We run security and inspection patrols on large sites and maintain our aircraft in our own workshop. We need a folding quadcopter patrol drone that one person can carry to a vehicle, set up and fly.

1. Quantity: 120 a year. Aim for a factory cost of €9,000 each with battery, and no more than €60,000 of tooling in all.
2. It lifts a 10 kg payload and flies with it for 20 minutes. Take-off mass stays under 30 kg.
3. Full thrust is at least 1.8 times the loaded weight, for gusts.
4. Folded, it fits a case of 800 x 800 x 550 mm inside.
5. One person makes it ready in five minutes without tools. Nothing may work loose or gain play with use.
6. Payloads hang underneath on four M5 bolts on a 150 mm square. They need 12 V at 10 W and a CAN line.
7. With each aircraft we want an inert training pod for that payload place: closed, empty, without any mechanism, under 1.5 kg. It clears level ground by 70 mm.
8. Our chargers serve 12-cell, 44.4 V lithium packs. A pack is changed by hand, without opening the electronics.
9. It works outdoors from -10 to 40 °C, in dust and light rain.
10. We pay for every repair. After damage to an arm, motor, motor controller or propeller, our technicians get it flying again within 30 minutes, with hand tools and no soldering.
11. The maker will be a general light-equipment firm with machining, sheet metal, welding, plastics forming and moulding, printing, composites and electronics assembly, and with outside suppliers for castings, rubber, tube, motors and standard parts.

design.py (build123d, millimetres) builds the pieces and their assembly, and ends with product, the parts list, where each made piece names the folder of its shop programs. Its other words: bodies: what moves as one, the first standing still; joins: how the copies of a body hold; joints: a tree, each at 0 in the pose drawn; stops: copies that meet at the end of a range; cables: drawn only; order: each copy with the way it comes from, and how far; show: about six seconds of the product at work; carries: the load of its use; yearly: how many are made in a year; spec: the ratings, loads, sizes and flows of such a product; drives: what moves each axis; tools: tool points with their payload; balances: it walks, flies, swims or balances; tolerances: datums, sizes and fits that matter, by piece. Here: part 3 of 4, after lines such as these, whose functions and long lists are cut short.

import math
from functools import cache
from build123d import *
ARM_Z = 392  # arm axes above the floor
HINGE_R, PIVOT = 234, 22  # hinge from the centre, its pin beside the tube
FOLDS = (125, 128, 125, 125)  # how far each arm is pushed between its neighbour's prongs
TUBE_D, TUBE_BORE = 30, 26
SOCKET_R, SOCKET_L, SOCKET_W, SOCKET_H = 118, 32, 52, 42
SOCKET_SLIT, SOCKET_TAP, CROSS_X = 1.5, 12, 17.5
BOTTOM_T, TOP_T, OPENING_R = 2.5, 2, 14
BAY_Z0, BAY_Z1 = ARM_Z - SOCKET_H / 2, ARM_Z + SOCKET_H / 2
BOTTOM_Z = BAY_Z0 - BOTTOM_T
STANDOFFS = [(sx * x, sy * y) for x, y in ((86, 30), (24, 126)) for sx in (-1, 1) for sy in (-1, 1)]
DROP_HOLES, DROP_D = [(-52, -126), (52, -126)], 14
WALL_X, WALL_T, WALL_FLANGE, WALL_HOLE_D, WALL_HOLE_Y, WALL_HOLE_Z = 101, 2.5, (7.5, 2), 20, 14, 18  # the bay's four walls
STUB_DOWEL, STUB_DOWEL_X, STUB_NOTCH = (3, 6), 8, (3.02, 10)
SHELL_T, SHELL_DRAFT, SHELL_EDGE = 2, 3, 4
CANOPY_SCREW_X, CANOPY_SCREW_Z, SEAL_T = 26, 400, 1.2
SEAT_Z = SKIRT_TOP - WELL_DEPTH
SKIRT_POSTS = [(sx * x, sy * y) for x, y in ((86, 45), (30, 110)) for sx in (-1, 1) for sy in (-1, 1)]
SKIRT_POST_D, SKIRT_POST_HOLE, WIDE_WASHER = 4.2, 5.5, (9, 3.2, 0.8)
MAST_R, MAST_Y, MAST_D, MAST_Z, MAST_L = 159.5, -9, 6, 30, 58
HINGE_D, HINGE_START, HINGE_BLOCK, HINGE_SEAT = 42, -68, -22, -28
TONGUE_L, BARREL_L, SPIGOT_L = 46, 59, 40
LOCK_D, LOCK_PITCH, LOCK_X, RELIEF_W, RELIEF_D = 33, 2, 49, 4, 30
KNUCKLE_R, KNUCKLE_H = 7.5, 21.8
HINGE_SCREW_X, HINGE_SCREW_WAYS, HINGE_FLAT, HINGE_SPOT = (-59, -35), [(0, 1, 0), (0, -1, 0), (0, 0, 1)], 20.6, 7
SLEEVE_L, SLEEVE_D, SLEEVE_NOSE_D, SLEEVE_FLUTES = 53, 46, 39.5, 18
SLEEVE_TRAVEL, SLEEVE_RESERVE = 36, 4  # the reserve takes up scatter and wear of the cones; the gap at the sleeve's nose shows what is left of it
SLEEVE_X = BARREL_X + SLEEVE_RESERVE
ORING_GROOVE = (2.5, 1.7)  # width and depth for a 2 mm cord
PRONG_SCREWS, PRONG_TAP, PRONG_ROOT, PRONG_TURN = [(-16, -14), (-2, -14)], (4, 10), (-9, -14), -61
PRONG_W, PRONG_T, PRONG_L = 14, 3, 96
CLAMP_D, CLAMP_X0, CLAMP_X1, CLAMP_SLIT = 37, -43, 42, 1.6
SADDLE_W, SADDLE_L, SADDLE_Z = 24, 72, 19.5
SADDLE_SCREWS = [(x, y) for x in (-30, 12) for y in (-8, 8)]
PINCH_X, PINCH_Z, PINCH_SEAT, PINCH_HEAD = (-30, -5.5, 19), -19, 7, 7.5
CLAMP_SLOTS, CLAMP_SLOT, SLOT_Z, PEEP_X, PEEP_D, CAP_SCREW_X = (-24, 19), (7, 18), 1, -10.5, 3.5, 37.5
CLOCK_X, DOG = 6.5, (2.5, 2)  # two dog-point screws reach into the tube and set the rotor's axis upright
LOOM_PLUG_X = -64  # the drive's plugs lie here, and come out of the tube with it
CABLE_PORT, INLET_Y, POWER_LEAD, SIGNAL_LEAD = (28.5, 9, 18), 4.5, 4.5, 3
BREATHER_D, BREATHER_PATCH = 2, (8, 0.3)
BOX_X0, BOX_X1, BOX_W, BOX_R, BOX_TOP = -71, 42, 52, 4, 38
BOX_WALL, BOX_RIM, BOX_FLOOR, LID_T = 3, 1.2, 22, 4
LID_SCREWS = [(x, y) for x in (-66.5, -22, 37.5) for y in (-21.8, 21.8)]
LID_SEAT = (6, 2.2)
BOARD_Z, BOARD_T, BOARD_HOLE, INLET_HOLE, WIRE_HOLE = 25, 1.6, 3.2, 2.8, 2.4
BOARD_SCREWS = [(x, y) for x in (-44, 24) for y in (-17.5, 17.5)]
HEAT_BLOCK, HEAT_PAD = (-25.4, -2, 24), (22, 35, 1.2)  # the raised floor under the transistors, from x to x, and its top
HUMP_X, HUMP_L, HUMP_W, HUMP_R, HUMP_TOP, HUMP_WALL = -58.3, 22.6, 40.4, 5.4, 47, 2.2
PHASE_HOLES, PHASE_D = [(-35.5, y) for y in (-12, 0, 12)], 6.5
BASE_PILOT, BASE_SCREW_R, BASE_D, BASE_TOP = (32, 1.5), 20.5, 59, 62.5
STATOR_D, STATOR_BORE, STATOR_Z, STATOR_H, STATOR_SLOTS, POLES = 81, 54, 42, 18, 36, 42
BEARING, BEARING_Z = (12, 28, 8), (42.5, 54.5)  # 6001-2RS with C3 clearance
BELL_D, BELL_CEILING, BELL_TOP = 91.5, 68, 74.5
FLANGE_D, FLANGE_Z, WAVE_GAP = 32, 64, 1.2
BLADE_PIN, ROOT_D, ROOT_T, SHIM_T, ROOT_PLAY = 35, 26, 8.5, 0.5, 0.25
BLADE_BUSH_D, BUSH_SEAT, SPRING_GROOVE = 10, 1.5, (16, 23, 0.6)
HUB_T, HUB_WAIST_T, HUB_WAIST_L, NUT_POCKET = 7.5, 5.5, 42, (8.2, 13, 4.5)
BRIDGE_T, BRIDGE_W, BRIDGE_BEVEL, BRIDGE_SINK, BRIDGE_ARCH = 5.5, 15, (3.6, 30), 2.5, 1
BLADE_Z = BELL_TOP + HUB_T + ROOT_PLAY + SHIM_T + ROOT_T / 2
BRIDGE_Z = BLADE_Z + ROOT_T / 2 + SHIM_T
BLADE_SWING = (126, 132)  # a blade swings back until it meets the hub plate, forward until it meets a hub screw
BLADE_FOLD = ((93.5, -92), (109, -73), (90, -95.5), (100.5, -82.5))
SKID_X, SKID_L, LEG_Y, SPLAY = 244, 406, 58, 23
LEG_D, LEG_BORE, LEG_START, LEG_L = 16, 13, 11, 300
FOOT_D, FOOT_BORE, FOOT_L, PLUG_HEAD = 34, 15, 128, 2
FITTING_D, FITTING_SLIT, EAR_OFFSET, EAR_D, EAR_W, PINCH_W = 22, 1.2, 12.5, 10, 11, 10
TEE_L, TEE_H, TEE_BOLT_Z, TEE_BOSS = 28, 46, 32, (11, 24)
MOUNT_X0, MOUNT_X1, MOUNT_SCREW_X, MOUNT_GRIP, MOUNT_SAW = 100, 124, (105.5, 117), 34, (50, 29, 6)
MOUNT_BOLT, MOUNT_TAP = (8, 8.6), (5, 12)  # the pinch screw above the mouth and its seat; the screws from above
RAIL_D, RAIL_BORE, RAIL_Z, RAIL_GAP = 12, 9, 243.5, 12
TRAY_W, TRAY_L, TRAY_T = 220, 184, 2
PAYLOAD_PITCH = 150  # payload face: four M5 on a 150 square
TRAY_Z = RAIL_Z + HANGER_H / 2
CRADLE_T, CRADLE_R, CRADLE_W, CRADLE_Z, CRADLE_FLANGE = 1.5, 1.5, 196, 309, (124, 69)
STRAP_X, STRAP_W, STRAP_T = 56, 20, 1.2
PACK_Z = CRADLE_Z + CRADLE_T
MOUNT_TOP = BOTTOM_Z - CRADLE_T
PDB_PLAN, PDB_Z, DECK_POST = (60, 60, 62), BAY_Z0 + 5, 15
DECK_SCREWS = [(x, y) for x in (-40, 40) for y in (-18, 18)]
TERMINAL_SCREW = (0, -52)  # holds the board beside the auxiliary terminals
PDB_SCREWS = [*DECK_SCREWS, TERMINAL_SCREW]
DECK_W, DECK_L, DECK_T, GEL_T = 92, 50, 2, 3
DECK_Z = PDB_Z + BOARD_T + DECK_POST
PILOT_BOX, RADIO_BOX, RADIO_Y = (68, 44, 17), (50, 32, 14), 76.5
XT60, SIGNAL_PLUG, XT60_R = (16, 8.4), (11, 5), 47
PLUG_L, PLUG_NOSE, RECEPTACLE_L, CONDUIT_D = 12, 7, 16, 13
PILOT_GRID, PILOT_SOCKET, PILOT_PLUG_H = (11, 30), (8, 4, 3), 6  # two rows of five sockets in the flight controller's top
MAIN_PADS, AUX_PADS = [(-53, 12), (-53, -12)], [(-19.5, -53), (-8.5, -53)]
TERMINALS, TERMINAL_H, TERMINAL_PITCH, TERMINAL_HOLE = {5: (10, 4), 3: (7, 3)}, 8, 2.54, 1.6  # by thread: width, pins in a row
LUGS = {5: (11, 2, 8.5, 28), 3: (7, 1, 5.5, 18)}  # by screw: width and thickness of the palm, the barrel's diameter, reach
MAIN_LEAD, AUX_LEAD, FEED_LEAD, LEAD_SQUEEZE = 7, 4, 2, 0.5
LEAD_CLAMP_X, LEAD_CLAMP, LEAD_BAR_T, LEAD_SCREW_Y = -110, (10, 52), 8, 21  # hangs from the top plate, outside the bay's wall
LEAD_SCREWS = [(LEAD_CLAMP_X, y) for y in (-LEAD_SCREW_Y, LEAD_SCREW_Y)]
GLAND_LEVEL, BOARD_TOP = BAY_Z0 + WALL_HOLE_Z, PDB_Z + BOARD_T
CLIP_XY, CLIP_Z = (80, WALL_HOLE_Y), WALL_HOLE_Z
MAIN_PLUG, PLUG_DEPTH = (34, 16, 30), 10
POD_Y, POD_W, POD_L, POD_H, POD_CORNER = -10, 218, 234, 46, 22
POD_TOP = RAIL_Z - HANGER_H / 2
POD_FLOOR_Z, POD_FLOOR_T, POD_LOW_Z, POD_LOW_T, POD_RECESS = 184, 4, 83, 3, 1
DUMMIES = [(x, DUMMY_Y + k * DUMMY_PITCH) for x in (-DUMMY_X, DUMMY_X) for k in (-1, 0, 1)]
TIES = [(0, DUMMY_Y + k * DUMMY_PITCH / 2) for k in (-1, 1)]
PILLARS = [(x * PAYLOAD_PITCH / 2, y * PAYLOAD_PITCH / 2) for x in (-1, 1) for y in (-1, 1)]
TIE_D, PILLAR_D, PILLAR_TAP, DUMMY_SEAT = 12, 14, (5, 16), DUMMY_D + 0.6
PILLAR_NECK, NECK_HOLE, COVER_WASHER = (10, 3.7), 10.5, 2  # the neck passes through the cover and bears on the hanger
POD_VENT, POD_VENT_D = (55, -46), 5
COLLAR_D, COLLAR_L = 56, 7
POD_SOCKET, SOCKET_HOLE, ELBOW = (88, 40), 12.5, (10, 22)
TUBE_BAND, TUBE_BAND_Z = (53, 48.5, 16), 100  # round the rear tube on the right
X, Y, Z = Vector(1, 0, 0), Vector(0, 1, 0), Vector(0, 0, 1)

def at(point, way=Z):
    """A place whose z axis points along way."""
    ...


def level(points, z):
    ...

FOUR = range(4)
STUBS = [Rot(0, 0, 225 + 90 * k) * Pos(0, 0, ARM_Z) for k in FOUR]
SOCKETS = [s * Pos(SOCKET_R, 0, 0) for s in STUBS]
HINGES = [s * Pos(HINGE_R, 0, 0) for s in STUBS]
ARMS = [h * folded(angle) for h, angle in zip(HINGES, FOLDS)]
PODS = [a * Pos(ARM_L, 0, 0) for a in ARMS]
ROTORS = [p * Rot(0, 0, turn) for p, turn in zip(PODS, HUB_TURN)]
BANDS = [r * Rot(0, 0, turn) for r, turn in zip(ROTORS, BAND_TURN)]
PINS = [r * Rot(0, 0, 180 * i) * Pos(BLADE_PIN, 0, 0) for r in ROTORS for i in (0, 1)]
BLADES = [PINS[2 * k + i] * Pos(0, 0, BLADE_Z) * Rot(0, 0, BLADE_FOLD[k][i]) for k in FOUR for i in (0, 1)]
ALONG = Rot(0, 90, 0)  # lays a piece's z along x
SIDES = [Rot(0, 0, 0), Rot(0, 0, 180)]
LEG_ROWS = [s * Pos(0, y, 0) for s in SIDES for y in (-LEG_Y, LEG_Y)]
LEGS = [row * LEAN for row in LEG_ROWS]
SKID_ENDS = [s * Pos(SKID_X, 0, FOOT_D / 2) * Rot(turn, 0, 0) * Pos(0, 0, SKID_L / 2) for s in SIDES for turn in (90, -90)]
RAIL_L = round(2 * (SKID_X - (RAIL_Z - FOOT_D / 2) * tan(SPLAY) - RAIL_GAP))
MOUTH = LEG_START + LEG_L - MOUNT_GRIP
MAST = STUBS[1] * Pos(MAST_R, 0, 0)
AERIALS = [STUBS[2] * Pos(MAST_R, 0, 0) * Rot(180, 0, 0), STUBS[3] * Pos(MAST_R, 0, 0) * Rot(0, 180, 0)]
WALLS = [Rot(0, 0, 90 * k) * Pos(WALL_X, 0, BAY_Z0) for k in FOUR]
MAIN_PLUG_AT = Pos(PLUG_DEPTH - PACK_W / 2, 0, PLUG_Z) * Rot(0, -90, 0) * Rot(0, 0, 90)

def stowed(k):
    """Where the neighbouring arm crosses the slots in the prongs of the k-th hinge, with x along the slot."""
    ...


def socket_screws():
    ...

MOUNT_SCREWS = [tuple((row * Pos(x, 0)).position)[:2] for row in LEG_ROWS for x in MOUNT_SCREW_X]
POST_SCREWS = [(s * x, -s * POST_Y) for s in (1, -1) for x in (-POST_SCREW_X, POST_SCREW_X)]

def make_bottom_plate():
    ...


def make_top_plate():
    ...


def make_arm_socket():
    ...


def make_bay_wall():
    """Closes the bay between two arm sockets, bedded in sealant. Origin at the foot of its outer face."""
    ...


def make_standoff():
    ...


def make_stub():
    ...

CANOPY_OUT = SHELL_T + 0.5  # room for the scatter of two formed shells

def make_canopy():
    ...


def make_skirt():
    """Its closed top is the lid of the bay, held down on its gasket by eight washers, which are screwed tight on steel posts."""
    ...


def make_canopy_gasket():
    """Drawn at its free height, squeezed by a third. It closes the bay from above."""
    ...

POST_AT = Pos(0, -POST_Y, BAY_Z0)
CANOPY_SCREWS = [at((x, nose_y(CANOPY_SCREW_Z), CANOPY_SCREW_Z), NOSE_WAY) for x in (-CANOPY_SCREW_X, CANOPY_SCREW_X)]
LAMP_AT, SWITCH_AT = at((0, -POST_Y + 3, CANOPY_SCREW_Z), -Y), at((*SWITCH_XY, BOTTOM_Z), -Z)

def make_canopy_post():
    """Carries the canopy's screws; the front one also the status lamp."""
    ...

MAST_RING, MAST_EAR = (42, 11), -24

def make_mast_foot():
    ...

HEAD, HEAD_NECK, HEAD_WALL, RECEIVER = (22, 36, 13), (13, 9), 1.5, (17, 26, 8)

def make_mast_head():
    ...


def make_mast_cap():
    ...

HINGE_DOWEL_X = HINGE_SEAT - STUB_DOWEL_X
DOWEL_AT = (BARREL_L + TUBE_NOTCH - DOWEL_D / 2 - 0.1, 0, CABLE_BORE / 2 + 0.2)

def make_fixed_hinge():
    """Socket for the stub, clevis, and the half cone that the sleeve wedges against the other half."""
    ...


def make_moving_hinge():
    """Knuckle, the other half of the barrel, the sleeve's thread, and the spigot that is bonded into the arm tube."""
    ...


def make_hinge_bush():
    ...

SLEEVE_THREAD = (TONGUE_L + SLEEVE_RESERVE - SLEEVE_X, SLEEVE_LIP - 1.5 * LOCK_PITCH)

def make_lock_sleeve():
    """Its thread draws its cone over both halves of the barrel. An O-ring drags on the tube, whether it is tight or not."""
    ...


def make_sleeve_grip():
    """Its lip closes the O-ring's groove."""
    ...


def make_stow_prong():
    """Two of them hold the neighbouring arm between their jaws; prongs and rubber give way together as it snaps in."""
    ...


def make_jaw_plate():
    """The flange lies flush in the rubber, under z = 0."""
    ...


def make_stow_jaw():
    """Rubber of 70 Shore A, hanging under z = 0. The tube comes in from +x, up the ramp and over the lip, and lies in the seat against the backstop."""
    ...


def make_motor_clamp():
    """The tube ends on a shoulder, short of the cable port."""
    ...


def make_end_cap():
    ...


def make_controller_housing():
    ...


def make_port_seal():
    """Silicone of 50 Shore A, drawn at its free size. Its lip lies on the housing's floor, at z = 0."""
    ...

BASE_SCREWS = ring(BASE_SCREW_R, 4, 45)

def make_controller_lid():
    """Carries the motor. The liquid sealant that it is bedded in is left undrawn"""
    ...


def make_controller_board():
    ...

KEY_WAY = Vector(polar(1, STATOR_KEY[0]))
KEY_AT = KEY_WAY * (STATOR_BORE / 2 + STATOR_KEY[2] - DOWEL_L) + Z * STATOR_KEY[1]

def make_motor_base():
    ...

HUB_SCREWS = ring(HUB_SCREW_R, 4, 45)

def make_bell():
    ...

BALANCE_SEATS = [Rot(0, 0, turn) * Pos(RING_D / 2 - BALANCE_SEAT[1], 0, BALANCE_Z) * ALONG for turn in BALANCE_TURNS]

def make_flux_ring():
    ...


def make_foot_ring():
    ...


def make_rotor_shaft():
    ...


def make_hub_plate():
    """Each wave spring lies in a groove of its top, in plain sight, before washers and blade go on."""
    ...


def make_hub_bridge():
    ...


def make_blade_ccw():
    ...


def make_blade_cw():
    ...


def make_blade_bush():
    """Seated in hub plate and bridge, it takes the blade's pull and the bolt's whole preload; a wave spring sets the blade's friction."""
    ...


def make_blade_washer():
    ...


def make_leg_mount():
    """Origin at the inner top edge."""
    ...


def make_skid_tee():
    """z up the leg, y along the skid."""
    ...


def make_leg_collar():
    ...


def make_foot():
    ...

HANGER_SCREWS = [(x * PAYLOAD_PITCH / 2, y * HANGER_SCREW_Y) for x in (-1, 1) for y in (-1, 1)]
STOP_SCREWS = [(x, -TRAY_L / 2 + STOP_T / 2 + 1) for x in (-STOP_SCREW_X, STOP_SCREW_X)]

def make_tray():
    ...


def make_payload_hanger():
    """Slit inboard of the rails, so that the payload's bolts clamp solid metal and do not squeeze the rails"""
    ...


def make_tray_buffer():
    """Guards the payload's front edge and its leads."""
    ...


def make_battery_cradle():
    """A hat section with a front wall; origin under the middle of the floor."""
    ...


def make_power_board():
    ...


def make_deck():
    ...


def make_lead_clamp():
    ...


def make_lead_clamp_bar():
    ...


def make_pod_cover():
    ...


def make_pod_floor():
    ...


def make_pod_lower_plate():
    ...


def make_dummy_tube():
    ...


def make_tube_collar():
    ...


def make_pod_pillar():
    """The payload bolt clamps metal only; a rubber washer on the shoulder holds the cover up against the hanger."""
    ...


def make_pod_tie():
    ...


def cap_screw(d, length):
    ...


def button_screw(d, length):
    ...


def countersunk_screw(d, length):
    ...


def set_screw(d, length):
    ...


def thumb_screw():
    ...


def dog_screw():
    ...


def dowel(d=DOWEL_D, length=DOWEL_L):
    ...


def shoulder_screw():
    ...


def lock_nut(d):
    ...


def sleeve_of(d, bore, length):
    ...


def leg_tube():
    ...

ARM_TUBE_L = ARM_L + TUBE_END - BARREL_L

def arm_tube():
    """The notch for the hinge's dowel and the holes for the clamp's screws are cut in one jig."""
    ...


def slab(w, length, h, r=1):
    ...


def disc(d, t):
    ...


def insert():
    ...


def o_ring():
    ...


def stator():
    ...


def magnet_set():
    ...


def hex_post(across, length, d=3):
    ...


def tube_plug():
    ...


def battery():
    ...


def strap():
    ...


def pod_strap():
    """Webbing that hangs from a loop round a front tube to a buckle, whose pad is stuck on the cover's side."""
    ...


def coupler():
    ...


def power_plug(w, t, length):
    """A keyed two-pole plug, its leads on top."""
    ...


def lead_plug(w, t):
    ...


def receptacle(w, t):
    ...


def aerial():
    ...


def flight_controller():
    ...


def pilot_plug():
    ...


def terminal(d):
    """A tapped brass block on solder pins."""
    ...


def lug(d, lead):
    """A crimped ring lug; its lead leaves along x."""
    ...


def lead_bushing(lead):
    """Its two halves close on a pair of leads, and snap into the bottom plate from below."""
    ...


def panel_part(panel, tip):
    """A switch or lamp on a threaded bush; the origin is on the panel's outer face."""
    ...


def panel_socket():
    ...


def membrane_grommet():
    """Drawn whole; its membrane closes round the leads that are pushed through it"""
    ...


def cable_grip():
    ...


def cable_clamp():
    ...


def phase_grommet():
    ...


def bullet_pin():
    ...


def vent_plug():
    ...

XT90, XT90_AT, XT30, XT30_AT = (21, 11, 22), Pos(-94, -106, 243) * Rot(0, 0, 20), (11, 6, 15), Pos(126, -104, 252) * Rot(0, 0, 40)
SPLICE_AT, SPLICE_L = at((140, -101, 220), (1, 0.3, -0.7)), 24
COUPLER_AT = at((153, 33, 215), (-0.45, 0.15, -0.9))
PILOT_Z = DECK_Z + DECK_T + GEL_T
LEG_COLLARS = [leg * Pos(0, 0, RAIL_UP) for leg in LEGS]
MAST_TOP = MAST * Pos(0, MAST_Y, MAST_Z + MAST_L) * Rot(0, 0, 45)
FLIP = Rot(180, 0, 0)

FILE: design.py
JAWS = [stowed(k) * turn * Pos(0, 0, HINGE_D / 2) for k in FOUR for turn in (Rot(0, 0, 0), FLIP)]
PILOT_PLUGS = {use: (PILOT_GRID[0] * column, PILOT_GRID[1] * row / 2) for use, (column, row) in {
    "arm 1": (-2, -1), "lamp": (-1, -1), "switch": (0, -1), "receiver": (1, -1), "arm 2": (2, -1), "arm 4": (-2, 1), "supply": (-1, 1), "radio": (1, 1), "arm 3": (2, 1)}.items()}
PILOT_PLUG_Z = PILOT_Z + PILOT_BOX[2] - PILOT_SOCKET[2]
MAIN_LUGS, AUX_LUGS = ([Pos(p) * Rot(0, 0, turn) for p in level(pads, BOARD_TOP + TERMINAL_H)] for pads, turn in ((MAIN_PADS, 180), (AUX_PADS, -90)))
LOOM_PLUGS = [p * Pos(LOOM_PLUG_X, 0, -4) * ALONG * Rot(0, 0, 90) for p in PODS]

SIGNAL_PLUGS = [plug * Pos(0, 8.5, 0) for plug in LOOM_PLUGS]
BOARD_PLUGS = [s * Pos(XT60_R + RECEPTACLE_L, 0, PDB_Z + BOARD_T + XT60[1] / 2 - ARM_Z) * ALONG * Rot(0, 0, 90) for s in STUBS]
FACING = [Rot(0, 0, 0)] * 2 + [Rot(0, 0, 180)] * 2  # all bolt heads look forward
TEE_BOLTS = [leg * Pos(0, 0, TEE_BOLT_Z) * turn for leg, turn in zip(LEGS, FACING)]
EARS = [c * Pos(EAR_OFFSET, 0, 0) * turn for c, turn in zip(LEG_COLLARS, FACING)] + [foot * Pos(0, MAST_EAR, 0) * Rot(-90, 0, 0) for foot in (MAST, *AERIALS)]
LEG_CLAMPS = [leg * Pos(-EAR_OFFSET, 0, MOUTH + MOUNT_BOLT[0]) * turn for leg, turn in zip(LEGS, FACING)]
HEAD_SIDE, NUT_SIDE = at((0, -PINCH_W / 2, 0), -Y), at((0, PINCH_W / 2, 0), Y)

if __name__ == "__main__":
    assembly = Compound(children=[
        Pos(0, 0, BOTTOM_Z) * make_bottom_plate(),  # Bottom plate-1
        Pos(0, 0, BAY_Z1) * make_top_plate(),  # Top plate-1
        *[s * make_arm_socket() for s in SOCKETS],  # Arm socket
        *[Pos(x, y, BAY_Z0) * make_standoff() for x, y in STANDOFFS],  # Standoff
        *[at(p, -Z) * button_screw(4, 10) for p in level(socket_screws(), BOTTOM_Z)],  # Socket lower screw, thread lock
        *[Pos(p) * cap_screw(4, 10) for p in level(socket_screws()[0::2], BAY_Z1 + TOP_T)],  # Socket upper screw, thread lock
        *[Pos(p) * cap_screw(4, 30) for p in level(socket_screws()[1::2], BAY_Z1 + TOP_T)],  # Socket clamp screw
        *[s * at((CROSS_X, -SOCKET_W / 2, 0), -Y) * button_screw(4, 12) for s in SOCKETS],  # Stub cross screw
        *[at(p, -Z) * button_screw(3, 8) for p in level(STANDOFFS, BOTTOM_Z)],  # Standoff screw
        *[Pos(p) * button_screw(3, 8) for p in level(STANDOFFS, BAY_Z1 + TOP_T)],  # Standoff screw
        Pos(*DROP_HOLES[0], BOTTOM_Z) * lead_bushing(AUX_LEAD),  # Auxiliary bushing-1
        Pos(*DROP_HOLES[1], BOTTOM_Z) * lead_bushing(FEED_LEAD),  # Feed bushing-1
        *[w * make_bay_wall() for w in WALLS],  # Bay wall
        *[w * at((0, y, WALL_HOLE_Z), -X) * membrane_grommet() for w in WALLS for y in (-WALL_HOLE_Y, WALL_HOLE_Y)],  # Bay grommet
        make_canopy(),  # Canopy-1
        make_skirt(),  # Skirt-1
        Pos(0, 0, BAY_Z1 + TOP_T) * make_canopy_gasket(),  # Canopy gasket-1
        *[Pos(p) * sleeve_of(SKIRT_POST_D, 3, SEAT_Z - BAY_Z1) for p in level(SKIRT_POSTS, BAY_Z1)],  # Skirt post
        *[Pos(p) * sleeve_of(*WIDE_WASHER) for p in level(SKIRT_POSTS, SEAT_Z)],  # Skirt washer
        *[Pos(p) * button_screw(3, 6) for p in level(SKIRT_POSTS, SEAT_Z + WIDE_WASHER[2])],  # Skirt screw
        *[s * POST_AT * make_canopy_post() for s in SIDES],  # Canopy post
        *[at(p, -Z) * insert() for p in level(POST_SCREWS, BAY_Z0)],  # Post insert
        *[s * c * Pos(0, 0, -SHELL_T) * insert() for s in SIDES for c in CANOPY_SCREWS],  # Post insert
        *[at(p, -Z) * button_screw(3, 8) for p in level(POST_SCREWS, BOTTOM_Z)],  # Post screw
        *[s * c * Pos(0, 0, CANOPY_OUT) * sleeve_of(7, 3.2, SEAL_T) for s in SIDES for c in CANOPY_SCREWS],  # Canopy washer
        *[s * c * Pos(0, 0, CANOPY_OUT + 0.8 * SEAL_T) * button_screw(3, 12) for s in SIDES for c in CANOPY_SCREWS],  # Canopy screw
        SWITCH_AT * panel_part(BOTTOM_T, 9),  # Safety switch-1
        LAMP_AT * panel_part(3, 5.5),  # Status lamp-1
        *[place * lock_nut(7) for place in (SWITCH_AT, LAMP_AT)],  # Panel nut
        Pos(*CLIP_XY, BAY_Z0) * cable_clamp(),  # Cable clamp-1
        *[foot * make_mast_foot() for foot in (MAST, *AERIALS)],  # Mast foot
        *[foot * Pos(0, MAST_Y, MAST_Z) * aerial() for foot in AERIALS],  # Aerial
        MAST * Pos(0, MAST_Y, MAST_Z) * sleeve_of(MAST_D, 4, MAST_L),  # Mast rod-1
        MAST_TOP * make_mast_head(),  # Mast head-1
        MAST_TOP * Pos(0, 0, HEAD_WALL) * slab(*RECEIVER),  # Satellite receiver-1
        MAST_TOP * Pos(0, 0, HEAD[2]) * make_mast_cap(),  # Mast cap-1
        # avionics
        *[Pos(p) * sleeve_of(6, 3.2, PDB_Z - BAY_Z0) for p in level(PDB_SCREWS, BAY_Z0)],  # Board spacer
        Pos(0, 0, PDB_Z) * make_power_board(),  # Power board-1
        *[Pos(p) * hex_post(5.5, DECK_POST) for p in level(DECK_SCREWS, PDB_Z + BOARD_T)],  # Deck post
        *[at(p, -Z) * button_screw(3, 16) for p in level(DECK_SCREWS, BOTTOM_Z)],  # Deck post screw
        at((*TERMINAL_SCREW, BOTTOM_Z), -Z) * button_screw(3, 16),  # Power board screw-1
        Pos(*TERMINAL_SCREW, BOARD_TOP) * lock_nut(3),  # Power board nut-1
        Pos(0, 0, DECK_Z) * make_deck(),  # Deck-1
        *[Pos(p) * button_screw(3, 8) for p in level(DECK_SCREWS, DECK_Z + DECK_T)],  # Deck screw
        *[Pos(x, y, DECK_Z + DECK_T) * slab(12, 12, GEL_T) for x in (-25, 25) for y in (-14, 14)],  # Gel pad
        Pos(0, 0, PILOT_Z) * flight_controller(),  # Flight controller-1
        *[Pos(p) * pilot_plug() for p in level(PILOT_PLUGS.values(), PILOT_PLUG_Z)],  # Signal plug
        *[Pos(p) * terminal(5) for p in level(MAIN_PADS, BOARD_TOP)],  # Main terminal
        *[place * lug(5, MAIN_LEAD) for place in MAIN_LUGS],  # Main lug
        *[place * Pos(0, 0, LUGS[5][1]) * sleeve_of(10, 5.3, 1) for place in MAIN_LUGS],  # Main lug washer
        *[place * Pos(0, 0, LUGS[5][1] + 1) * cap_screw(5, 8) for place in MAIN_LUGS],  # Main lug screw
        *[Pos(p) * terminal(3) for p in level(AUX_PADS, BOARD_TOP)],  # Auxiliary terminal
        *[place * lug(3, AUX_LEAD) for place in AUX_LUGS],  # Auxiliary lug
        *[place * Pos(0, 0, LUGS[3][1]) * sleeve_of(7, 3.2, 0.5) for place in AUX_LUGS],  # Auxiliary lug washer
        *[place * Pos(0, 0, LUGS[3][1] + 0.5) * cap_screw(3, 6) for place in AUX_LUGS],  # Auxiliary lug screw
        Pos(LEAD_CLAMP_X, 0, GLAND_LEVEL) * make_lead_clamp(),  # Lead clamp-1
        Pos(LEAD_CLAMP_X, 0, GLAND_LEVEL) * FLIP * make_lead_clamp_bar(),  # Lead clamp bar-1
        *[Pos(p) * FLIP * insert() for p in level(LEAD_SCREWS, GLAND_LEVEL - LEAD_BAR_T)],  # Lead clamp insert
        *[Pos(p) * cap_screw(3, 35) for p in level(LEAD_SCREWS, BAY_Z1 + TOP_T)],  # Lead clamp screw
        Pos(0, RADIO_Y, BAY_Z0) * slab(*RADIO_BOX, 3),  # Radio-1
        *[plug * receptacle(*XT60) for plug in BOARD_PLUGS],  # Arm power socket
        *[plug * lead_plug(*XT60) for plug in BOARD_PLUGS],  # Arm power plug
        # battery
        Pos(0, 0, CRADLE_Z) * make_battery_cradle(),  # Battery cradle-1
        Pos(0, 0, PACK_Z) * battery(),  # Battery-1
        *[Pos(x, 0, CRADLE_Z) * strap() for x in (-STRAP_X, STRAP_X)],  # Battery strap
        MAIN_PLUG_AT * power_plug(*MAIN_PLUG),  # Main plug-1
        XT90_AT * power_plug(*XT90),  # Auxiliary plug-1
        XT30_AT * power_plug(*XT30),  # Payload plug-1
        SPLICE_AT * sleeve_of(5, 1.6, SPLICE_L),  # Lead splice-1
        COUPLER_AT * coupler(),  # Umbilical sleeve-1
        # undercarriage
        *[row * Pos(MOUNT_X0, 0, MOUNT_TOP) * make_leg_mount() for row in LEG_ROWS],  # Leg mount
        *[Pos(p) * cap_screw(5, 12) for p in level(MOUNT_SCREWS, BAY_Z0)],  # Leg mount screw
        *[c * at((0, -EAR_W / 2, 0), -Y) * thumb_screw() for c in LEG_CLAMPS],  # Leg clamp screw
        *[c * at((0, EAR_W / 2, 0), Y) * lock_nut(4) for c in LEG_CLAMPS],  # Leg clamp nut
        *[leg * Pos(0, 0, LEG_START) * leg_tube() for leg in LEGS],  # Leg
        *[leg * make_skid_tee() for leg in LEGS],  # Skid tee
        *[b * at((0, -TEE_BOSS[1] / 2, 0), -Y) * button_screw(4, 30) for b in TEE_BOLTS],  # Tee bolt
        *[b * at((0, TEE_BOSS[1] / 2, 0), Y) * lock_nut(4) for b in TEE_BOLTS],  # Tee nut
        *[end * Pos(0, 0, -SKID_L) * sleeve_of(LEG_D, LEG_BORE, SKID_L) for end in SKID_ENDS[0::2]],  # Skid
        *[end * Pos(0, 0, PLUG_HEAD - FOOT_L) * make_foot() for end in SKID_ENDS],  # Foot
        *[end * tube_plug() for end in SKID_ENDS],  # Skid plug
        *[c * make_leg_collar() for c in LEG_COLLARS],  # Leg collar
        *[ear * HEAD_SIDE * button_screw(4, 16) for ear in EARS],  # Pinch screw
        *[ear * NUT_SIDE * lock_nut(4) for ear in EARS],  # Pinch nut
        *[Pos(-RAIL_L / 2, y, RAIL_Z) * ALONG * sleeve_of(RAIL_D, RAIL_BORE, RAIL_L) for y in (-LEG_Y, LEG_Y)],  # Rail
        *[Pos(x * PAYLOAD_PITCH / 2, 0, RAIL_Z) * make_payload_hanger() for x in (-1, 1)],  # Payload hanger
        Pos(0, 0, TRAY_Z) * make_tray(),  # Tray-1
        *[Pos(p) * cap_screw(4, 20) for p in level(HANGER_SCREWS, TRAY_Z + TRAY_T)],  # Hanger screw
        Pos(0, STOP_SCREWS[0][1], TRAY_Z) * make_tray_buffer(),  # Tray buffer-1
        *[Pos(p) * insert() for p in level(STOP_SCREWS, TRAY_Z)],  # Buffer insert
        *[Pos(p) * button_screw(3, 8) for p in level(STOP_SCREWS, TRAY_Z + TRAY_T)],  # Buffer screw
        # ballast pod
        Pos(0, POD_Y, POD_TOP - POD_H) * make_pod_cover(),  # Pod cover-1
        Pos(0, POD_Y, POD_TOP) * Pos(POD_VENT) * vent_plug(),  # Pod vent-1
        Pos(0, 0, POD_FLOOR_Z) * make_pod_floor(),  # Pod floor-1
        Pos(0, 0, POD_LOW_Z) * make_pod_lower_plate(),  # Pod lower plate-1
        *[Pos(p) * make_dummy_tube() for p in level(DUMMIES, POD_LOW_Z + POD_LOW_T - POD_RECESS)],  # Dummy tube
        *[Pos(p) * make_tube_collar() for p in level(DUMMIES, POD_FLOOR_Z - COLLAR_L)],  # Tube collar
        Pos(*DUMMIES[-1], TUBE_BAND_Z) * sleeve_of(*TUBE_BAND),  # Tube band-1
        pod_strap(),  # Pod strap-1
        *[Pos(p) * make_pod_tie() for p in level(TIES, POD_LOW_Z + POD_LOW_T)],  # Pod tie
        *[Pos(p) * make_pod_pillar() for p in level(PILLARS, POD_FLOOR_Z + POD_FLOOR_T)],  # Pod pillar
        *[Pos(p) * sleeve_of(PILLAR_D, PILLAR_NECK[0], COVER_WASHER) for p in level(PILLARS, POD_TOP - PILLAR_NECK[1])],  # Cover washer
        *[at(p, -Z) * button_screw(5, 12) for p in level(TIES, POD_LOW_Z) + level(PILLARS, POD_FLOOR_Z)],  # Pod screw
        *[Pos(p) * button_screw(5, 12) for p in level(TIES, POD_FLOOR_Z + POD_FLOOR_T)],  # Pod screw
        *[Pos(p) * cap_screw(5, 35) for p in level(PILLARS, TRAY_Z + TRAY_T)],  # Payload bolt
        Pos(*POD_SOCKET, POD_FLOOR_Z) * FLIP * panel_socket(),  # Pod socket-1
        Pos(*POD_SOCKET, POD_FLOOR_Z + POD_FLOOR_T) * lock_nut(12),  # Pod socket nut-1
        # hinges and arms
        *[s * make_stub() for s in SOCKETS],  # Stub
        *[s * Pos(STUB_DOWEL_X, 0, -SOCKET_H / 2) * dowel(*STUB_DOWEL) for s in SOCKETS],  # Socket dowel
        *[h * Pos(HINGE_DOWEL_X, 0, -HINGE_D / 2) * dowel(*STUB_DOWEL) for h in HINGES],  # Hinge dowel
        *[s * ALONG * cable_grip() for s in SOCKETS],  # Cable grip
        *[h * make_fixed_hinge() for h in HINGES],  # Fixed hinge
        *[h * at(X * x + Vector(way) * HINGE_FLAT, way) * button_screw(3, 5) for h in HINGES for way in HINGE_SCREW_WAYS for x in HINGE_SCREW_X],  # Hinge screw
        *[h * Pos(0, 0, z) * make_stow_prong() for h in HINGES for z in (HINGE_D / 2, -HINGE_D / 2 - PRONG_T)],  # Stow prong
        *[h * at(p, Z * s) * button_screw(4, 10) for h in HINGES for s in (1, -1) for p in level(PRONG_SCREWS, s * (HINGE_D / 2 + PRONG_T))],  # Prong screw
        *[place * make_stow_jaw() for place in JAWS],  # Stow jaw
        *[place * make_jaw_plate() for place in JAWS],  # Jaw plate
        *[place * Pos(0, 0, PRONG_T) * sleeve_of(*WIDE_WASHER) for place in JAWS],  # Jaw washer
        *[place * Pos(0, 0, PRONG_T + WIDE_WASHER[2]) * cap_screw(3, 6) for place in JAWS],  # Jaw screw
        *[h * Pos(0, PIVOT, HINGE_D / 2) * shoulder_screw() for h in HINGES],  # Hinge pin
        *[h * at((0, PIVOT, -HINGE_D / 2), -Z) * lock_nut(5) for h in HINGES],  # Hinge nut
        *[a * make_moving_hinge() for a in ARMS],  # Moving hinge
        *[a * at(Y * PIVOT + way * KNUCKLE_H / 2, way) * make_hinge_bush() for a in ARMS for way in (Z, -Z)],  # Hinge bush
        *[a * Pos(DOWEL_AT) * dowel() for a in ARMS],  # Tube dowel
        *[a * Pos(BARREL_L, 0, 0) * arm_tube() for a in ARMS],  # Arm tube
        *[a * Pos(SLEEVE_X + SLEEVE_L - ORING_GROOVE[0] / 2, 0, 0) * ALONG * o_ring() for a in ARMS],  # Sleeve O-ring
        *[a * Pos(SLEEVE_X, 0, 0) * ALONG * make_lock_sleeve() for a in ARMS],  # Lock sleeve
        *[a * Pos(SLEEVE_X, 0, 0) * ALONG * make_sleeve_grip() for a in ARMS],  # Sleeve grip
        # propulsion pods
        *[p * make_motor_clamp() for p in PODS],  # Motor clamp
        *[p * at((x, -PINCH_SEAT, PINCH_Z), -Y) * cap_screw(4, 16) for p in PODS for x in PINCH_X],  # Motor clamp screw
        *[p * at(X * CLOCK_X + way * (TUBE_BORE / 2 + 5.2), way) * dog_screw() for p in PODS for way in (Y, -Y)],  # Clocking screw
        *[plug * receptacle(*XT60) for plug in LOOM_PLUGS],  # Loom socket
        *[plug * lead_plug(*XT60) for plug in LOOM_PLUGS],  # Drive plug
        *[plug * receptacle(*SIGNAL_PLUG) for plug in SIGNAL_PLUGS],  # Loom signal socket
        *[plug * lead_plug(*SIGNAL_PLUG) for plug in SIGNAL_PLUGS],  # Drive signal plug
        *[p * Pos(CLAMP_X1, 0, 0) * ALONG * make_end_cap() for p in PODS],  # End cap
        *[p * at(X * CAP_SCREW_X + way * (TUBE_D / 2 + 4), way) * set_screw(3, 4) for p in PODS for way in (Y, -Y)],  # Cap screw
        *[p * make_controller_housing() for p in PODS],  # Controller housing
        *[p * Pos(CABLE_PORT[0], 0, BOX_FLOOR) * make_port_seal() for p in PODS],  # Port seal
        *[p * Pos(HUMP_X, 0, BOX_FLOOR) * disc(*BREATHER_PATCH) for p in PODS],  # Breather
        *[p * Pos(s) * button_screw(4, 8) for p in PODS for s in level(SADDLE_SCREWS, BOX_FLOOR)],  # Housing screw, thread lock
        *[p * Pos(sum(HEAT_BLOCK[:2]) / 2, 0, HEAT_BLOCK[2] - 0.1) * slab(*HEAT_PAD) for p in PODS],  # Thermal pad
        *[p * Pos(0, 0, BOARD_Z) * make_controller_board() for p in PODS],  # Controller board
        *[p * Pos(s) * button_screw(3, 6) for p in PODS for s in level(BOARD_SCREWS, BOARD_Z + BOARD_T)],  # Board screw
        *[p * make_controller_lid() for p in PODS],  # Controller lid
        *[p * Pos(s) * phase_grommet() for p in PODS for s in level(PHASE_HOLES, BOX_TOP)],  # Phase grommet
        *[p * Pos(s) * bullet_pin() for p in PODS for s in level(PHASE_HOLES, BOARD_Z + BOARD_T)],  # Phase pin
        *[p * at(s, -Z) * button_screw(3, 16) for p in PODS for s in level(LID_SCREWS, SADDLE_Z + LID_SEAT[1])],  # Lid screw
        *[p * make_motor_base() for p in PODS],  # Motor base
        *[p * at(s, -Z) * Pos(0, 0, -0.12) * countersunk_screw(4, 10) for p in PODS for s in level(BASE_SCREWS, BOX_TOP - LID_T)],  # Motor screw, thread lock
        *[p * at(KEY_AT, KEY_WAY) * dowel() for p in PODS],  # Stator dowel
        *[p * Pos(0, 0, STATOR_Z) * stator() for p in PODS],  # Stator
        *[p * Pos(0, 0, z) * sleeve_of(BEARING[1], 17.6, BEARING[2]) for p in PODS for z in BEARING_Z],  # Bearing outer ring
        *[p * Pos(0, 0, z) * sleeve_of(17.1, BEARING[0], BEARING[2]) for p in PODS for z in BEARING_Z],  # Bearing inner ring
        # rotors
        *[r * make_rotor_shaft() for r in ROTORS],  # Rotor shaft
        *[p * Pos(0, 0, BEARING_Z[1] - WAVE_GAP) * sleeve_of(27, 21, WAVE_GAP) for p in PODS],  # Wave washer
        *[r * Pos(0, 0, BEARING_Z[0] - 1.2) * sleeve_of(15, 5.3, 1.2) for r in ROTORS],  # Shaft washer
        *[r * at((0, 0, BEARING_Z[0] - 1.2), -Z) * button_screw(5, 10) for r in ROTORS],  # Shaft screw, thread lock
        *[r * make_bell() for r in ROTORS],  # Bell
        *[b * make_flux_ring() for b in BANDS],  # Flux ring
        *[b * seat * sleeve_of(4.3, 2, 1.2) for b in BANDS for seat in BALANCE_SEATS],  # Balance weight
        *[r * Pos(0, 0, STATOR_Z) * magnet_set() for r in ROTORS],  # Magnet set
        *[r * make_foot_ring() for r in ROTORS],  # Foot ring
        *[r * Pos(0, 0, BELL_TOP) * make_hub_plate() for r in ROTORS],  # Hub plate
        *[r * Pos(s) * cap_screw(4, 16) for r in ROTORS for s in level(HUB_SCREWS, BELL_TOP + HUB_WAIST_T)],  # Hub screw, thread lock
        *[r * Pos(0, 0, BRIDGE_Z) * make_hub_bridge() for r in ROTORS],  # Hub bridge
        *[p * Pos(0, 0, BRIDGE_Z + BRIDGE_T - BRIDGE_SINK) * button_screw(5, 22) for p in PINS],  # Blade bolt
        *[p * Pos(0, 0, BELL_TOP + NUT_POCKET[2]) * FLIP * lock_nut(5) for p in PINS],  # Blade nut
        *[p * Pos(0, 0, BELL_TOP + HUB_T - BUSH_SEAT) * make_blade_bush() for p in PINS],  # Blade bush
        *[p * Pos(0, 0, z) * make_blade_washer() for p in PINS for z in (BELL_TOP + HUB_T + ROOT_PLAY, BLADE_Z + ROOT_T / 2)],  # Blade washer
        *[p * Pos(0, 0, BELL_TOP + HUB_T - SPRING_GROOVE[2]) * sleeve_of(22, 17, ROOT_PLAY + SPRING_GROOVE[2]) for p in PINS],  # Blade wave spring
        *[BLADES[i] * make_blade_ccw() for i in (0, 1, 4, 5)],  # Blade CCW
        *[BLADES[i] * make_blade_cw() for i in (2, 3, 6, 7)],  # Blade CW
    ])


# ================================================================ the product
SILVER, BLACK, CARBON, NYLON, BLUE = "aluminium", "#17181a anodised", "#1b1c1f plastic", "#1d1d1f plastic", "#0a62d8 plastic"
AL6061, AL7075 = "aluminium 6061-T6", "aluminium 7075-T6"

MADE = {
    "Bottom plate": (AL6061, BLACK), "Top plate": (AL6061, BLACK), "Arm socket": (AL6061, BLACK), "Standoff": (AL6061, BLACK), "Stub": (AL6061, BLACK),
    "Canopy": ("ASA", BLUE), "Skirt": ("ASA", BLUE), "Canopy gasket": ("foam", "black rubber"), "Canopy post": ("PA12", NYLON),
    "Mast foot": ("PA12", NYLON), "Mast head": ("PA12", NYLON), "Mast cap": ("PA12", NYLON),
    "Power board": ("FR4", "green plastic"), "Controller board": ("FR4", "green plastic"), "Deck": (AL6061, BLACK), "Battery cradle": ("aluminium 5052-H32", BLACK),
    "Leg mount": (AL6061, BLACK), "Skid tee": ("PA12", NYLON), "Leg collar": ("PA12", NYLON), "Foot": ("foam", "black rubber"),
    "Payload hanger": (AL6061, BLACK), "Tray": ("aluminium 5052-H32", BLACK), "Tray buffer": ("PA12", NYLON),
    "Pod cover": ("ASA", "#28282a plastic"), "Pod floor": ("phenolic laminate", NYLON), "Pod lower plate": ("phenolic laminate", NYLON),
    "Dummy tube": ("PVC", "#242426 plastic"), "Pod tie": (AL6061, BLACK), "Pod pillar": (AL6061, BLACK),
    "Fixed hinge": (AL7075, BLACK), "Moving hinge": (AL7075, BLACK), "Hinge bush": ("phosphor bronze", "bronze"), "Lock sleeve": (AL7075, BLACK),
    "Stow prong": (AL6061, BLACK), "Sleeve grip": ("PA12", NYLON), "Stow jaw": ("rubber EPDM", "black rubber"), "Bay wall": ("PA12", NYLON), "Tube collar": ("PVC", "#242426 plastic"),
    "Motor clamp": (AL6061, SILVER), "End cap": (AL6061, SILVER), "Controller housing": (AL6061, SILVER), "Controller lid": (AL6061, SILVER),
    "Motor base": (AL6061, SILVER), "Rotor shaft": ("stainless steel 420", "stainless steel"), "Bell": (AL6061, SILVER), "Flux ring": ("mild steel S235", "#17181a paint"),
    "Foot ring": (AL6061, SILVER), "Hub plate": (AL6061, SILVER), "Hub bridge": (AL6061, SILVER), "Blade bush": ("stainless steel 303", "stainless steel"),
    "Blade washer": ("PTFE", "white plastic"), "Blade CCW": ("PA6-GF30", "#3a3b3e plastic"), "Blade CW": ("PA6-GF30", "#3a3b3e plastic"),
    "Port seal": ("silicone", "black rubber"), "Jaw plate": (AL6061, SILVER), "Lead clamp": ("PA12", NYLON), "Lead clamp bar": ("PA12", NYLON),
}
# Every screw or stud that goes into metal and has no lock nut is set with medium thread lock.
DARK_SCREWS = {
    "Socket lower screw, thread lock": "ISO7380 M4x10", "Socket upper screw, thread lock": "ISO4762 M4x10", "Socket clamp screw": "ISO4762 M4x30", "Stub cross screw": "ISO7380 M4x12",
    "Standoff screw": "ISO7380 M3x8", "Post screw": "ISO7380 M3x8", "Canopy screw": "ISO7380 M3x12", "Deck post screw": "ISO7380 M3x16", "Deck screw": "ISO7380 M3x8",
    "Leg mount screw": "ISO4762 M5x12", "Leg clamp nut": "ISO10511 M4", "Pinch screw": "ISO7380 M4x16", "Pinch nut": "ISO10511 M4", "Hanger screw": "ISO4762 M4x20",
    "Buffer screw": "ISO7380 M3x8", "Pod screw": "ISO7380 M5x12", "Payload bolt": "ISO4762 M5x35", "Prong screw": "ISO7380 M4x10", "Jaw screw": "ISO4762 M3x6", "Hinge nut": "ISO7040 M5",
    "Tee nut": "ISO10511 M4", "Tee bolt": "ISO7380 M4x30", "Motor clamp screw": "ISO4762 M4x16", "Blade bolt": "ISO7380 M5x22",
    "Skirt screw": "ISO7380 M3x6", "Lead clamp screw": "ISO4762 M3x35", "Power board screw": "ISO7380 M3x16", "Power board nut": "ISO10511 M3",
}
BRIGHT_SCREWS = {
    "Hinge screw": "ISO7380 M3x5", "Cap screw": "ISO4026 M3x4", "Housing screw, thread lock": "ISO7380 M4x8", "Board screw": "ISO7380 M3x6", "Lid screw": "ISO7380 M3x16",
    "Motor screw, thread lock": "ISO10642 M4x10", "Shaft screw, thread lock": "ISO7380 M5x10", "Hub screw, thread lock": "ISO4762 M4x16", "Blade nut": "ISO7040 M5",
    "Main lug screw": "ISO4762 M5x8", "Main lug washer": "ISO7089 M5", "Auxiliary lug screw": "ISO4762 M3x6", "Auxiliary lug washer": "ISO7089 M3",
}


def unit(name, finish, material, grams, **more):
    return {"bought": name, "finish": finish, "material": material, "grams": grams, **more}


def carbon_tube(d, bore, length, more=""):
    return unit(f"roll-wrapped carbon fibre tube {d} x {bore}, {length:g} long{more}", CARBON, "carbon fibre", round(math.pi / 4 * (d * d - bore * bore) * length * 1.55e-3))


def thread(male, d, pitch, start, end):
    return {"male": male, "d": d, "pitch": pitch, "from": list(start), "to": list(end)}


MOTOR = "frameless brushless outrunner motor 8118, wound stator and rotor magnets, 36 slots 42 poles, 115 rpm/V, 44.4 V 60 A, three bullet sockets on terminal posts"
PIECES = {name: {"folder": name.lower().replace(" ", "_"), "material": material, "finish": finish} for name, (material, finish) in MADE.items()}
PIECES |= {name: {"bought": size, "finish": "blackened steel"} for name, size in DARK_SCREWS.items()}
PIECES |= {name: {"bought": size, "finish": "stainless steel"} for name, size in BRIGHT_SCREWS.items()}
PIECES |= {
    "Arm tube": carbon_tube(TUBE_D, TUBE_BORE, ARM_TUBE_L, ", with a notch and a cross hole"), "Leg": carbon_tube(LEG_D, LEG_BORE, LEG_L, ", with a cross hole"), "Skid": carbon_tube(LEG_D, LEG_BORE, SKID_L),
    "Rail": carbon_tube(RAIL_D, RAIL_BORE, RAIL_L), "Mast rod": carbon_tube(MAST_D, 4, MAST_L),
    **dict.fromkeys(["Post insert", "Buffer insert", "Lead clamp insert"], {"bought": "INSERT M3x4"}), **dict.fromkeys(["Tube dowel", "Stator dowel"], {"bought": "ISO2338 2x5"}),
    **dict.fromkeys(["Socket dowel", "Hinge dowel"], {"bought": "ISO2338 3x6"}), "Skirt post": {"bought": "STANDOFF M3x8"},
    **dict.fromkeys(["Skirt washer", "Jaw washer"], unit("ISO 7093 large washer M3", "blackened steel", "steel", 0.35)),
    "Main terminal": unit("screw terminal M5 on 16 solder pins, tinned brass, 240 A", "nickel", "brass", 6.5, threads=[thread(False, 5, 0.8, (0, 0, TERMINAL_H), (0, 0, 1))]),
    "Auxiliary terminal": unit("screw terminal M3 on 9 solder pins, tinned brass, 100 A", "nickel", "brass", 3.3, threads=[thread(False, 3, 0.5, (0, 0, TERMINAL_H), (0, 0, 1))]),
    "Main lug": unit("crimped ring lug M5 for 6 AWG, tinned copper", "nickel", "copper", 6), "Auxiliary lug": unit("crimped ring lug M3 for 12 AWG, tinned copper", "nickel", "copper", 1.3),
    "Signal plug": unit("keyed latching plug for the flight controller, 1.25 pitch", "white plastic", "PA6", 0.2),
    "Cover washer": unit("rubber washer 10 x 14 x 2", "black rubber", "rubber EPDM", 0.2),
    "Leg clamp screw": unit("knurled thumb screw M4 x 20 with hexagon socket", "blackened steel", "steel", 12, threads=[thread(True, 4, 0.7, (0, 0, 0), (0, 0, -20))]),
    "Clocking screw": unit("dog-point set screw M4 x 5, as ISO 4028", "blackened steel", "steel", 0.3, threads=[thread(True, 4, 0.7, (0, 0, 0), (0, 0, DOG[1] - 5))]),
    "Phase pin": unit("3.5 mm gold bullet plug with solder tail, 60 A", "brass", "brass", 0.7),
    "Loom socket": unit("XT60H in-line socket, 60 A", "yellow plastic", "PA6", 4),
    **dict.fromkeys(["Arm power plug", "Drive plug"], unit("XT60H plug, 60 A", "yellow plastic", "PA6", 4)),
    "Loom signal socket": unit("latching in-line socket, 5 poles", "black plastic", "PA6", 1), "Drive signal plug": unit("latching plug, 5 poles", "black plastic", "PA6", 1),
    "Phase grommet": unit("sleeved cable grommet 6.5 x 3.5", "black rubber", "silicone", 0.2),
    "Sleeve O-ring": {"bought": "ORING 30x2", "material": "rubber NBR"},
    # The two rings of one sealed bearing, each with its own body; balls, cage and seals are left undrawn
    "Bearing outer ring": {"bought": "BEARING 6001"}, "Bearing inner ring": {"bought": "BEARING 6001"},
    **{name: unit(f"split strain-relief bushing for a 14 mm hole and two {lead} mm leads", "black plastic", "PA6", 1.5) for name, lead in (("Auxiliary bushing", AUX_LEAD), ("Feed bushing", FEED_LEAD))},
    "Bay grommet": unit("membrane grommet for a 20 mm hole, IP67", "black rubber", "rubber EPDM", 1.5),
    "Safety switch": unit("sealed push switch, 7 mm bush, motor arming and stop button", "black plastic", "PA6", 4, threads=[thread(True, 7, 0.75, (0, 0, -BOTTOM_T), (0, 0, 3.5))]),
    "Status lamp": unit("sealed LED indicator with smoked lens, 7 mm bush, 5 V 20 mA", "black plastic", "PC", 3, threads=[thread(True, 7, 0.75, (0, 0, -3), (0, 0, 3.5))]),
    "Cable clamp": unit("self-adhesive cable clamp for 8 mm", "black plastic", "PA6", 1.5),
    "Canopy washer": unit("rubber sealing washer 3.2 x 7 x 1.2", "black rubber", "rubber EPDM", 0.1),
    "Breather": unit("self-adhesive membrane vent on a polyester carrier, 8 across, IP67", "white plastic", "PET", 0.03),
    "Cable grip": unit("split cable grip grommet 31 x 13", "black rubber", "rubber EPDM", 3),
    "Lead splice": unit("heat-shrink splice sleeve 5 x 24", "black rubber", "rubber EPDM", 0.4),
    "Umbilical sleeve": unit("heat-shrink splice sleeve 11 x 26", "black rubber", "rubber EPDM", 1.2), "Tube band": unit("rubber band 48.5 x 16 x 1.5", "black rubber", "rubber EPDM", 3),
    "Pod strap": unit("webbing strap 12 x 1.5 with a sewn loop and a self-adhesive buckle", "black fabric", "fabric", 8),
    "Pod vent": unit("snap-in vent plug, 5 mm hole", "stainless steel", "PA6", 0.3),
    "Panel nut": unit("panel nut M7 x 0.75", "blackened steel", "brass", 0.6, threads=[thread(False, 7, 0.75, (0, 0, 0), (0, 0, 2))]),
    "Satellite receiver": unit("GNSS receiver module with compass and patch antenna, 5 V 50 mA", "black plastic", "ABS", 9),
    "Board spacer": unit("nylon spacer 6 x 3.2 x 5", "white plastic", "PA6", 0.2),
    "Deck post": unit("nylon hexagon standoff M3 x 15", "black plastic", "PA6", 0.4, threads=[thread(False, 3, 0.5, (0, 0, 0), (0, 0, DECK_POST))]),
    "Gel pad": unit("self-adhesive damping gel pad 12 x 12 x 3", "grey rubber", "silicone", 0.5),
    "Flight controller": unit("flight controller with gyros, accelerometers and barometer, 5 V 2.5 W", "dark grey paint", "aluminium", 85),
    "Radio": unit("2.4 GHz control and telemetry radio with two coaxial sockets, 12 V 3 W", "black plastic", "ABS", 35),
    "Aerial": unit("2.4 GHz dipole antenna 6 x 120 with coaxial lead", "black plastic", "TPU", 7),
    "Arm power socket": unit("XT60PW board socket, 60 A", "yellow plastic", "PA6", 4),
    "Battery": unit("12S semi-solid lithium battery pack 44.4 V 28 Ah with handle, protection board, thermistor and 200 A fuse", "#2b2d31 plastic", "PC", 5000),
    "Battery strap": unit("hook-and-loop battery strap 20 x 600", "black fabric", "fabric", 14),
    "Main plug": unit("QS10 anti-spark plug, main isolator, 180 A lasting, 400 A peak", "black plastic", "PA6", 40),
    "Auxiliary plug": unit("XT90 socket, 90 A", "#e8b820 plastic", "PA6", 8), "Payload plug": unit("XT30 plug and socket, 12 V payload feed", "#e8b820 plastic", "PA6", 3),
    "Skid plug": unit("ribbed tube end plug 16 x 13", "black plastic", "LDPE", 1.5),
    "Pod socket": unit("M12 panel socket with its plug, 12 V and CAN", "black plastic", "PA6", 12, threads=[thread(True, 12, 1, (0, 0, 0), (0, 0, -10))]),
    "Pod socket nut": unit("panel nut M12 x 1", "nickel", "brass", 3, threads=[thread(False, 12, 1, (0, 0, 0), (0, 0, 4))]),
    "Hinge pin": unit("shoulder screw 6 x 40, M5, class 12.9, as ISO 7379", "blackened steel", "steel", 13, threads=[thread(True, 5, 0.8, (0, 0, -40), (0, 0, -49.5))]),
    "Thermal pad": unit("self-adhesive thermal gap pad 22 x 35 x 1.2, 6 W/mK", "grey rubber", "silicone", 3),
    "Stator": unit(MOTOR, "copper", "steel", 330), "Magnet set": unit(MOTOR, "nickel", "steel", 50),
    # Wave washers and springs are drawn as plain rings of their fitted height
    "Blade wave spring": unit("wave spring washer 17 x 22 x 0.3, 1.8 high when free, 80 N as fitted", "stainless steel", "stainless spring steel 301", 0.4),
    "Wave washer": unit("bearing preload wave washer 21 x 27 x 0.3, 3 high when free", "stainless steel", "stainless spring steel 301", 0.5),
    "Shaft washer": unit("ISO 7093 large washer M5", "stainless steel", "stainless steel", 1.5),
    "Balance weight": unit("stick-on balance weight 0.1 g", "stainless steel", "stainless steel", 0.1),
}
PIECES["Moving hinge"]["threads"] = [thread(True, LOCK_D, LOCK_PITCH, (BARREL_L, 0, 0), (LOCK_X, 0, 0))]
PIECES["Lock sleeve"]["threads"] = [thread(False, LOCK_D, LOCK_PITCH, (0, 0, SLEEVE_THREAD[0]), (0, 0, SLEEVE_THREAD[1]))]


def nth(name, k, each=1):
    """The copies of a piece that belong to the k-th arm, leg or blade."""
    return [f"{name}-{k * each + i + 1}" for i in range(each)]


def one(name, k):
    return f"{name}-{k + 1}"


def kit(k, counts):
    return [copy for name, each in counts.items() for copy in nth(name, k, each)]


def spot(place, x=0, y=0, z=0):
    return [round(v, 3) for v in (place * Pos(x, y, z)).position]


def way(place, x=0, y=0, z=0):
    return [round(a - b, 5) for a, b in zip((place * Pos(x, y, z)).position, place.position)]


def blade_copy(i):
    return f"Blade {'CW' if i // 2 % 2 else 'CCW'}-{i // 4 * 2 + i % 2 + 1}"


ARM_KIT = {"Moving hinge": 1, "Hinge bush": 2, "Arm tube": 1, "Motor clamp": 1, "Phase pin": 3, "Phase grommet": 3, "Wave washer": 1, "Tube dowel": 1, "Stator dowel": 1,
           "Clocking screw": 2, "Loom socket": 1, "Drive plug": 1, "Loom signal socket": 1, "Drive signal plug": 1,
           "Motor clamp screw": 3, "End cap": 1, "Cap screw": 2, "Controller housing": 1, "Port seal": 1, "Breather": 1, "Housing screw, thread lock": 4, "Thermal pad": 1, "Controller board": 1, "Board screw": 4,
           "Controller lid": 1, "Lid screw": 6, "Motor base": 1, "Motor screw, thread lock": 4, "Stator": 1, "Bearing outer ring": 2}
ROTOR_KIT = {"Bearing inner ring": 2, "Rotor shaft": 1, "Shaft washer": 1, "Shaft screw, thread lock": 1, "Bell": 1, "Flux ring": 1, "Balance weight": 2,
             "Magnet set": 1, "Foot ring": 1, "Hub plate": 1, "Hub screw, thread lock": 4, "Hub bridge": 1, "Blade bolt": 2, "Blade nut": 2, "Blade bush": 2, "Blade washer": 4,
             "Blade wave spring": 2}
BODIES = {"frame": ["Bottom plate-1"]}
for k in FOUR:
    BODIES |= {f"arm {k + 1}": kit(k, ARM_KIT), f"sleeve {k + 1}": kit(k, {"Lock sleeve": 1, "Sleeve grip": 1, "Sleeve O-ring": 1}), f"rotor {k + 1}": kit(k, ROTOR_KIT)}
BODIES |= {f"blade {i + 1}": [blade_copy(i)] for i in range(8)}

UNSCREWED = SLEEVE_TRAVEL / LOCK_PITCH * 360
SLEEVES_OFF = {f"lock {k + 1}": UNSCREWED for k in FOUR}
ARMS_OPEN = {f"fold {k + 1}": -FOLDS[k] for k in FOUR}
BLADES_OPEN = {f"blade fold {i + 1}": -BLADE_FOLD[i // 2][i % 2] for i in range(8)}
# Open, an arm is clamped by its sleeve's cone; holds_by names only what keeps it folded
# A sleeve leaves its thread after four and a half turns (comes_out) and is then slid back, captive on its tube; the screw joint goes on turning all the way
# A blade's range ends at its stowed place; it can be pushed a few degrees further, until it meets its neighbour
JOINTS = []
for k in FOUR:
    n, behind = k + 1, (k - 1) % 4 + 1
    JOINTS += [
        {"name": f"fold {n}", "type": "hinge", "on": "frame", "moves": f"arm {n}", "at": spot(HINGES[k], 0, PIVOT), "axis": [0, 0, 1], "range": [-FOLDS[k], 0],
         "after": {f"lock {n}": UNSCREWED, f"fold {behind}": -45}, "holds_by": [nth("Stow jaw", n % 4, 2)[0], one("Arm tube", k)]},
        {"name": f"lock {n}", "type": "screw", "on": f"arm {n}", "moves": f"sleeve {n}", "at": spot(ARMS[k]), "axis": way(ARMS[k], 1), "pitch": LOCK_PITCH,
         "range": [0, UNSCREWED], "comes_out": True, "holds_by": [one("Sleeve O-ring", k), one("Arm tube", k)]},
        {"name": f"rotor {n}", "type": "hinge", "on": f"arm {n}", "moves": f"rotor {n}", "at": spot(PODS[k], 0, 0, BASE_TOP), "axis": [0, 0, 1],
         "after": SLEEVES_OFF | ARMS_OPEN | BLADES_OPEN}]
for i in range(8):
    fold = BLADE_FOLD[i // 2][i % 2]
    far_end = math.copysign(BLADE_SWING[(i + i // 2) % 2], -fold) - fold
    JOINTS.append({"name": f"blade fold {i + 1}", "type": "hinge", "on": f"rotor {i // 2 + 1}", "moves": f"blade {i + 1}", "at": spot(BLADES[i]), "axis": [0, 0, 1],
                   "range": sorted([0, far_end]), "after": SLEEVES_OFF | ARMS_OPEN, "holds_by": [nth("Blade washer", i, 2)[0], blade_copy(i)]})

# Plugs are held by their sprung contacts, the knurled inserts are melted in, and the flux ring has adhesive in its fits ("press"),
# the straps close by hook and loop ("tie"),
# and the radio and the receiver lie on foam tape ("glue")
JOINS = [["Mast rod-1", "Mast foot-1", "glue"], ["Mast head-1", "Mast rod-1", "glue"],
         ["Satellite receiver-1", "Mast head-1", "glue"], ["Mast cap-1", "Mast head-1", "glue"], ["Canopy gasket-1", "Top plate-1", "glue"],
         ["Radio-1", "Bottom plate-1", "glue"], ["Cable clamp-1", "Bottom plate-1", "glue"], ["Pod vent-1", "Pod cover-1", "snap"], ["Main plug-1", "Battery-1", "press"],
         ["Auxiliary bushing-1", "Bottom plate-1", "snap"], ["Feed bushing-1", "Bottom plate-1", "snap"],
         ["Tube band-1", one("Dummy tube", len(DUMMIES) - 1), "press"], ["Pod strap-1", "Dummy tube-1", "tie"], ["Pod strap-1", "Pod cover-1", "glue"]]
JOINS += [[copy, "Top plate-1", "press"] for copy in nth("Skirt post", 0, len(SKIRT_POSTS))]
JOINS += [[copy, "Flight controller-1", "press"] for copy in nth("Signal plug", 0, len(PILOT_PLUGS))]
JOINS += [[one("Mast foot", k), one("Stub", k + 1), "clamp"] for k in range(3)]
JOINS += [[one("Dummy tube", k), other, "glue"] for k in range(len(DUMMIES)) for other in ("Pod lower plate-1", one("Tube collar", k))]
for k in range(2):
    JOINS += [[one("Battery strap", k), "Battery cradle-1", "tie"], [one("Battery strap", k), "Battery-1", "tie"], [one("Lead clamp insert", k), "Lead clamp bar-1", "press"],
              [one("Main terminal", k), "Power board-1", "solder"], [one("Auxiliary terminal", k), "Power board-1", "solder"],
              [one("Buffer insert", k), "Tray buffer-1", "press"], [one("Aerial", k), one("Mast foot", k + 1), "glue"],
              *[[copy, one("Canopy post", k), "press"] for copy in nth("Post insert", k, 2) + nth("Post insert", k + 2, 2)],
              *[[one("Rail", k), one("Payload hanger", j), "clamp"] for j in range(2)]]
for k in FOUR:
    JOINS += [[one(a, k), one(b, k), how] for a, b, how in (
        ("Stub", "Arm socket", "clamp"), ("Stub", "Fixed hinge", "glue"), ("Moving hinge", "Arm tube", "glue"), ("Sleeve grip", "Lock sleeve", "glue"), ("Thermal pad", "Controller housing", "glue"),
        ("Motor clamp", "Arm tube", "clamp"), ("Stator", "Motor base", "glue"), ("Flux ring", "Bell", "press"), ("Magnet set", "Flux ring", "glue"),
        ("Tube dowel", "Moving hinge", "press"), ("Stator dowel", "Motor base", "press"), ("Foot ring", "Flux ring", "press"), ("Leg", "Leg mount", "clamp"), ("Leg", "Leg collar", "clamp"),
        ("Arm power plug", "Arm power socket", "press"), ("Drive plug", "Loom socket", "press"), ("Drive signal plug", "Loom signal socket", "press"),
        ("Cable grip", "Stub", "press"), ("Port seal", "Controller housing", "press"), ("Breather", "Controller housing", "glue"),
        ("Socket dowel", "Arm socket", "press"), ("Hinge dowel", "Fixed hinge", "press"))]
    JOINS += [[copy, one(host, k), how] for name, each, host, how in (
        ("Hinge bush", 2, "Moving hinge", "press"), ("Bearing inner ring", 2, "Rotor shaft", "press"), ("Phase pin", 3, "Controller board", "solder"),
        ("Phase grommet", 3, "Controller lid", "snap"), ("Bay grommet", 2, "Bay wall", "snap"), ("Balance weight", 2, "Flux ring", "glue")) for copy in nth(name, k, each)]
    JOINS += [[*pair, "overmould"] for pair in zip(nth("Stow jaw", k, 2), nth("Jaw plate", k, 2))]
    JOINS += [[one("Bearing outer ring", 2 * k), one("Motor base", k), "glue"]]
    JOINS += [[one("Skid tee", k), one("Skid", k // 2), "glue"], [one("Foot", k), one("Skid", k // 2), "press"], [one("Skid plug", k), one("Skid", k // 2), "press"],
              [one("Leg collar", k), one("Rail", (0, 1, 1, 0)[k]), "glue"], [one("Gel pad", k), "Deck-1", "glue"], [one("Gel pad", k), "Flight controller-1", "glue"],
              [one("Arm power socket", k), "Power board-1", "solder"], [one("Bay wall", k), "Bottom plate-1", "glue"]]


def put(copies, way_in=None, travel=40, **more):
    return {"put": [copies] if isinstance(copies, str) else copies, **({"from": list(way_in), "travel": travel} if way_in else {}), **more}


def every(name, count):
    return nth(name, 0, count)


ABOVE, BELOW = (0, 0, 1), (0, 0, -1)
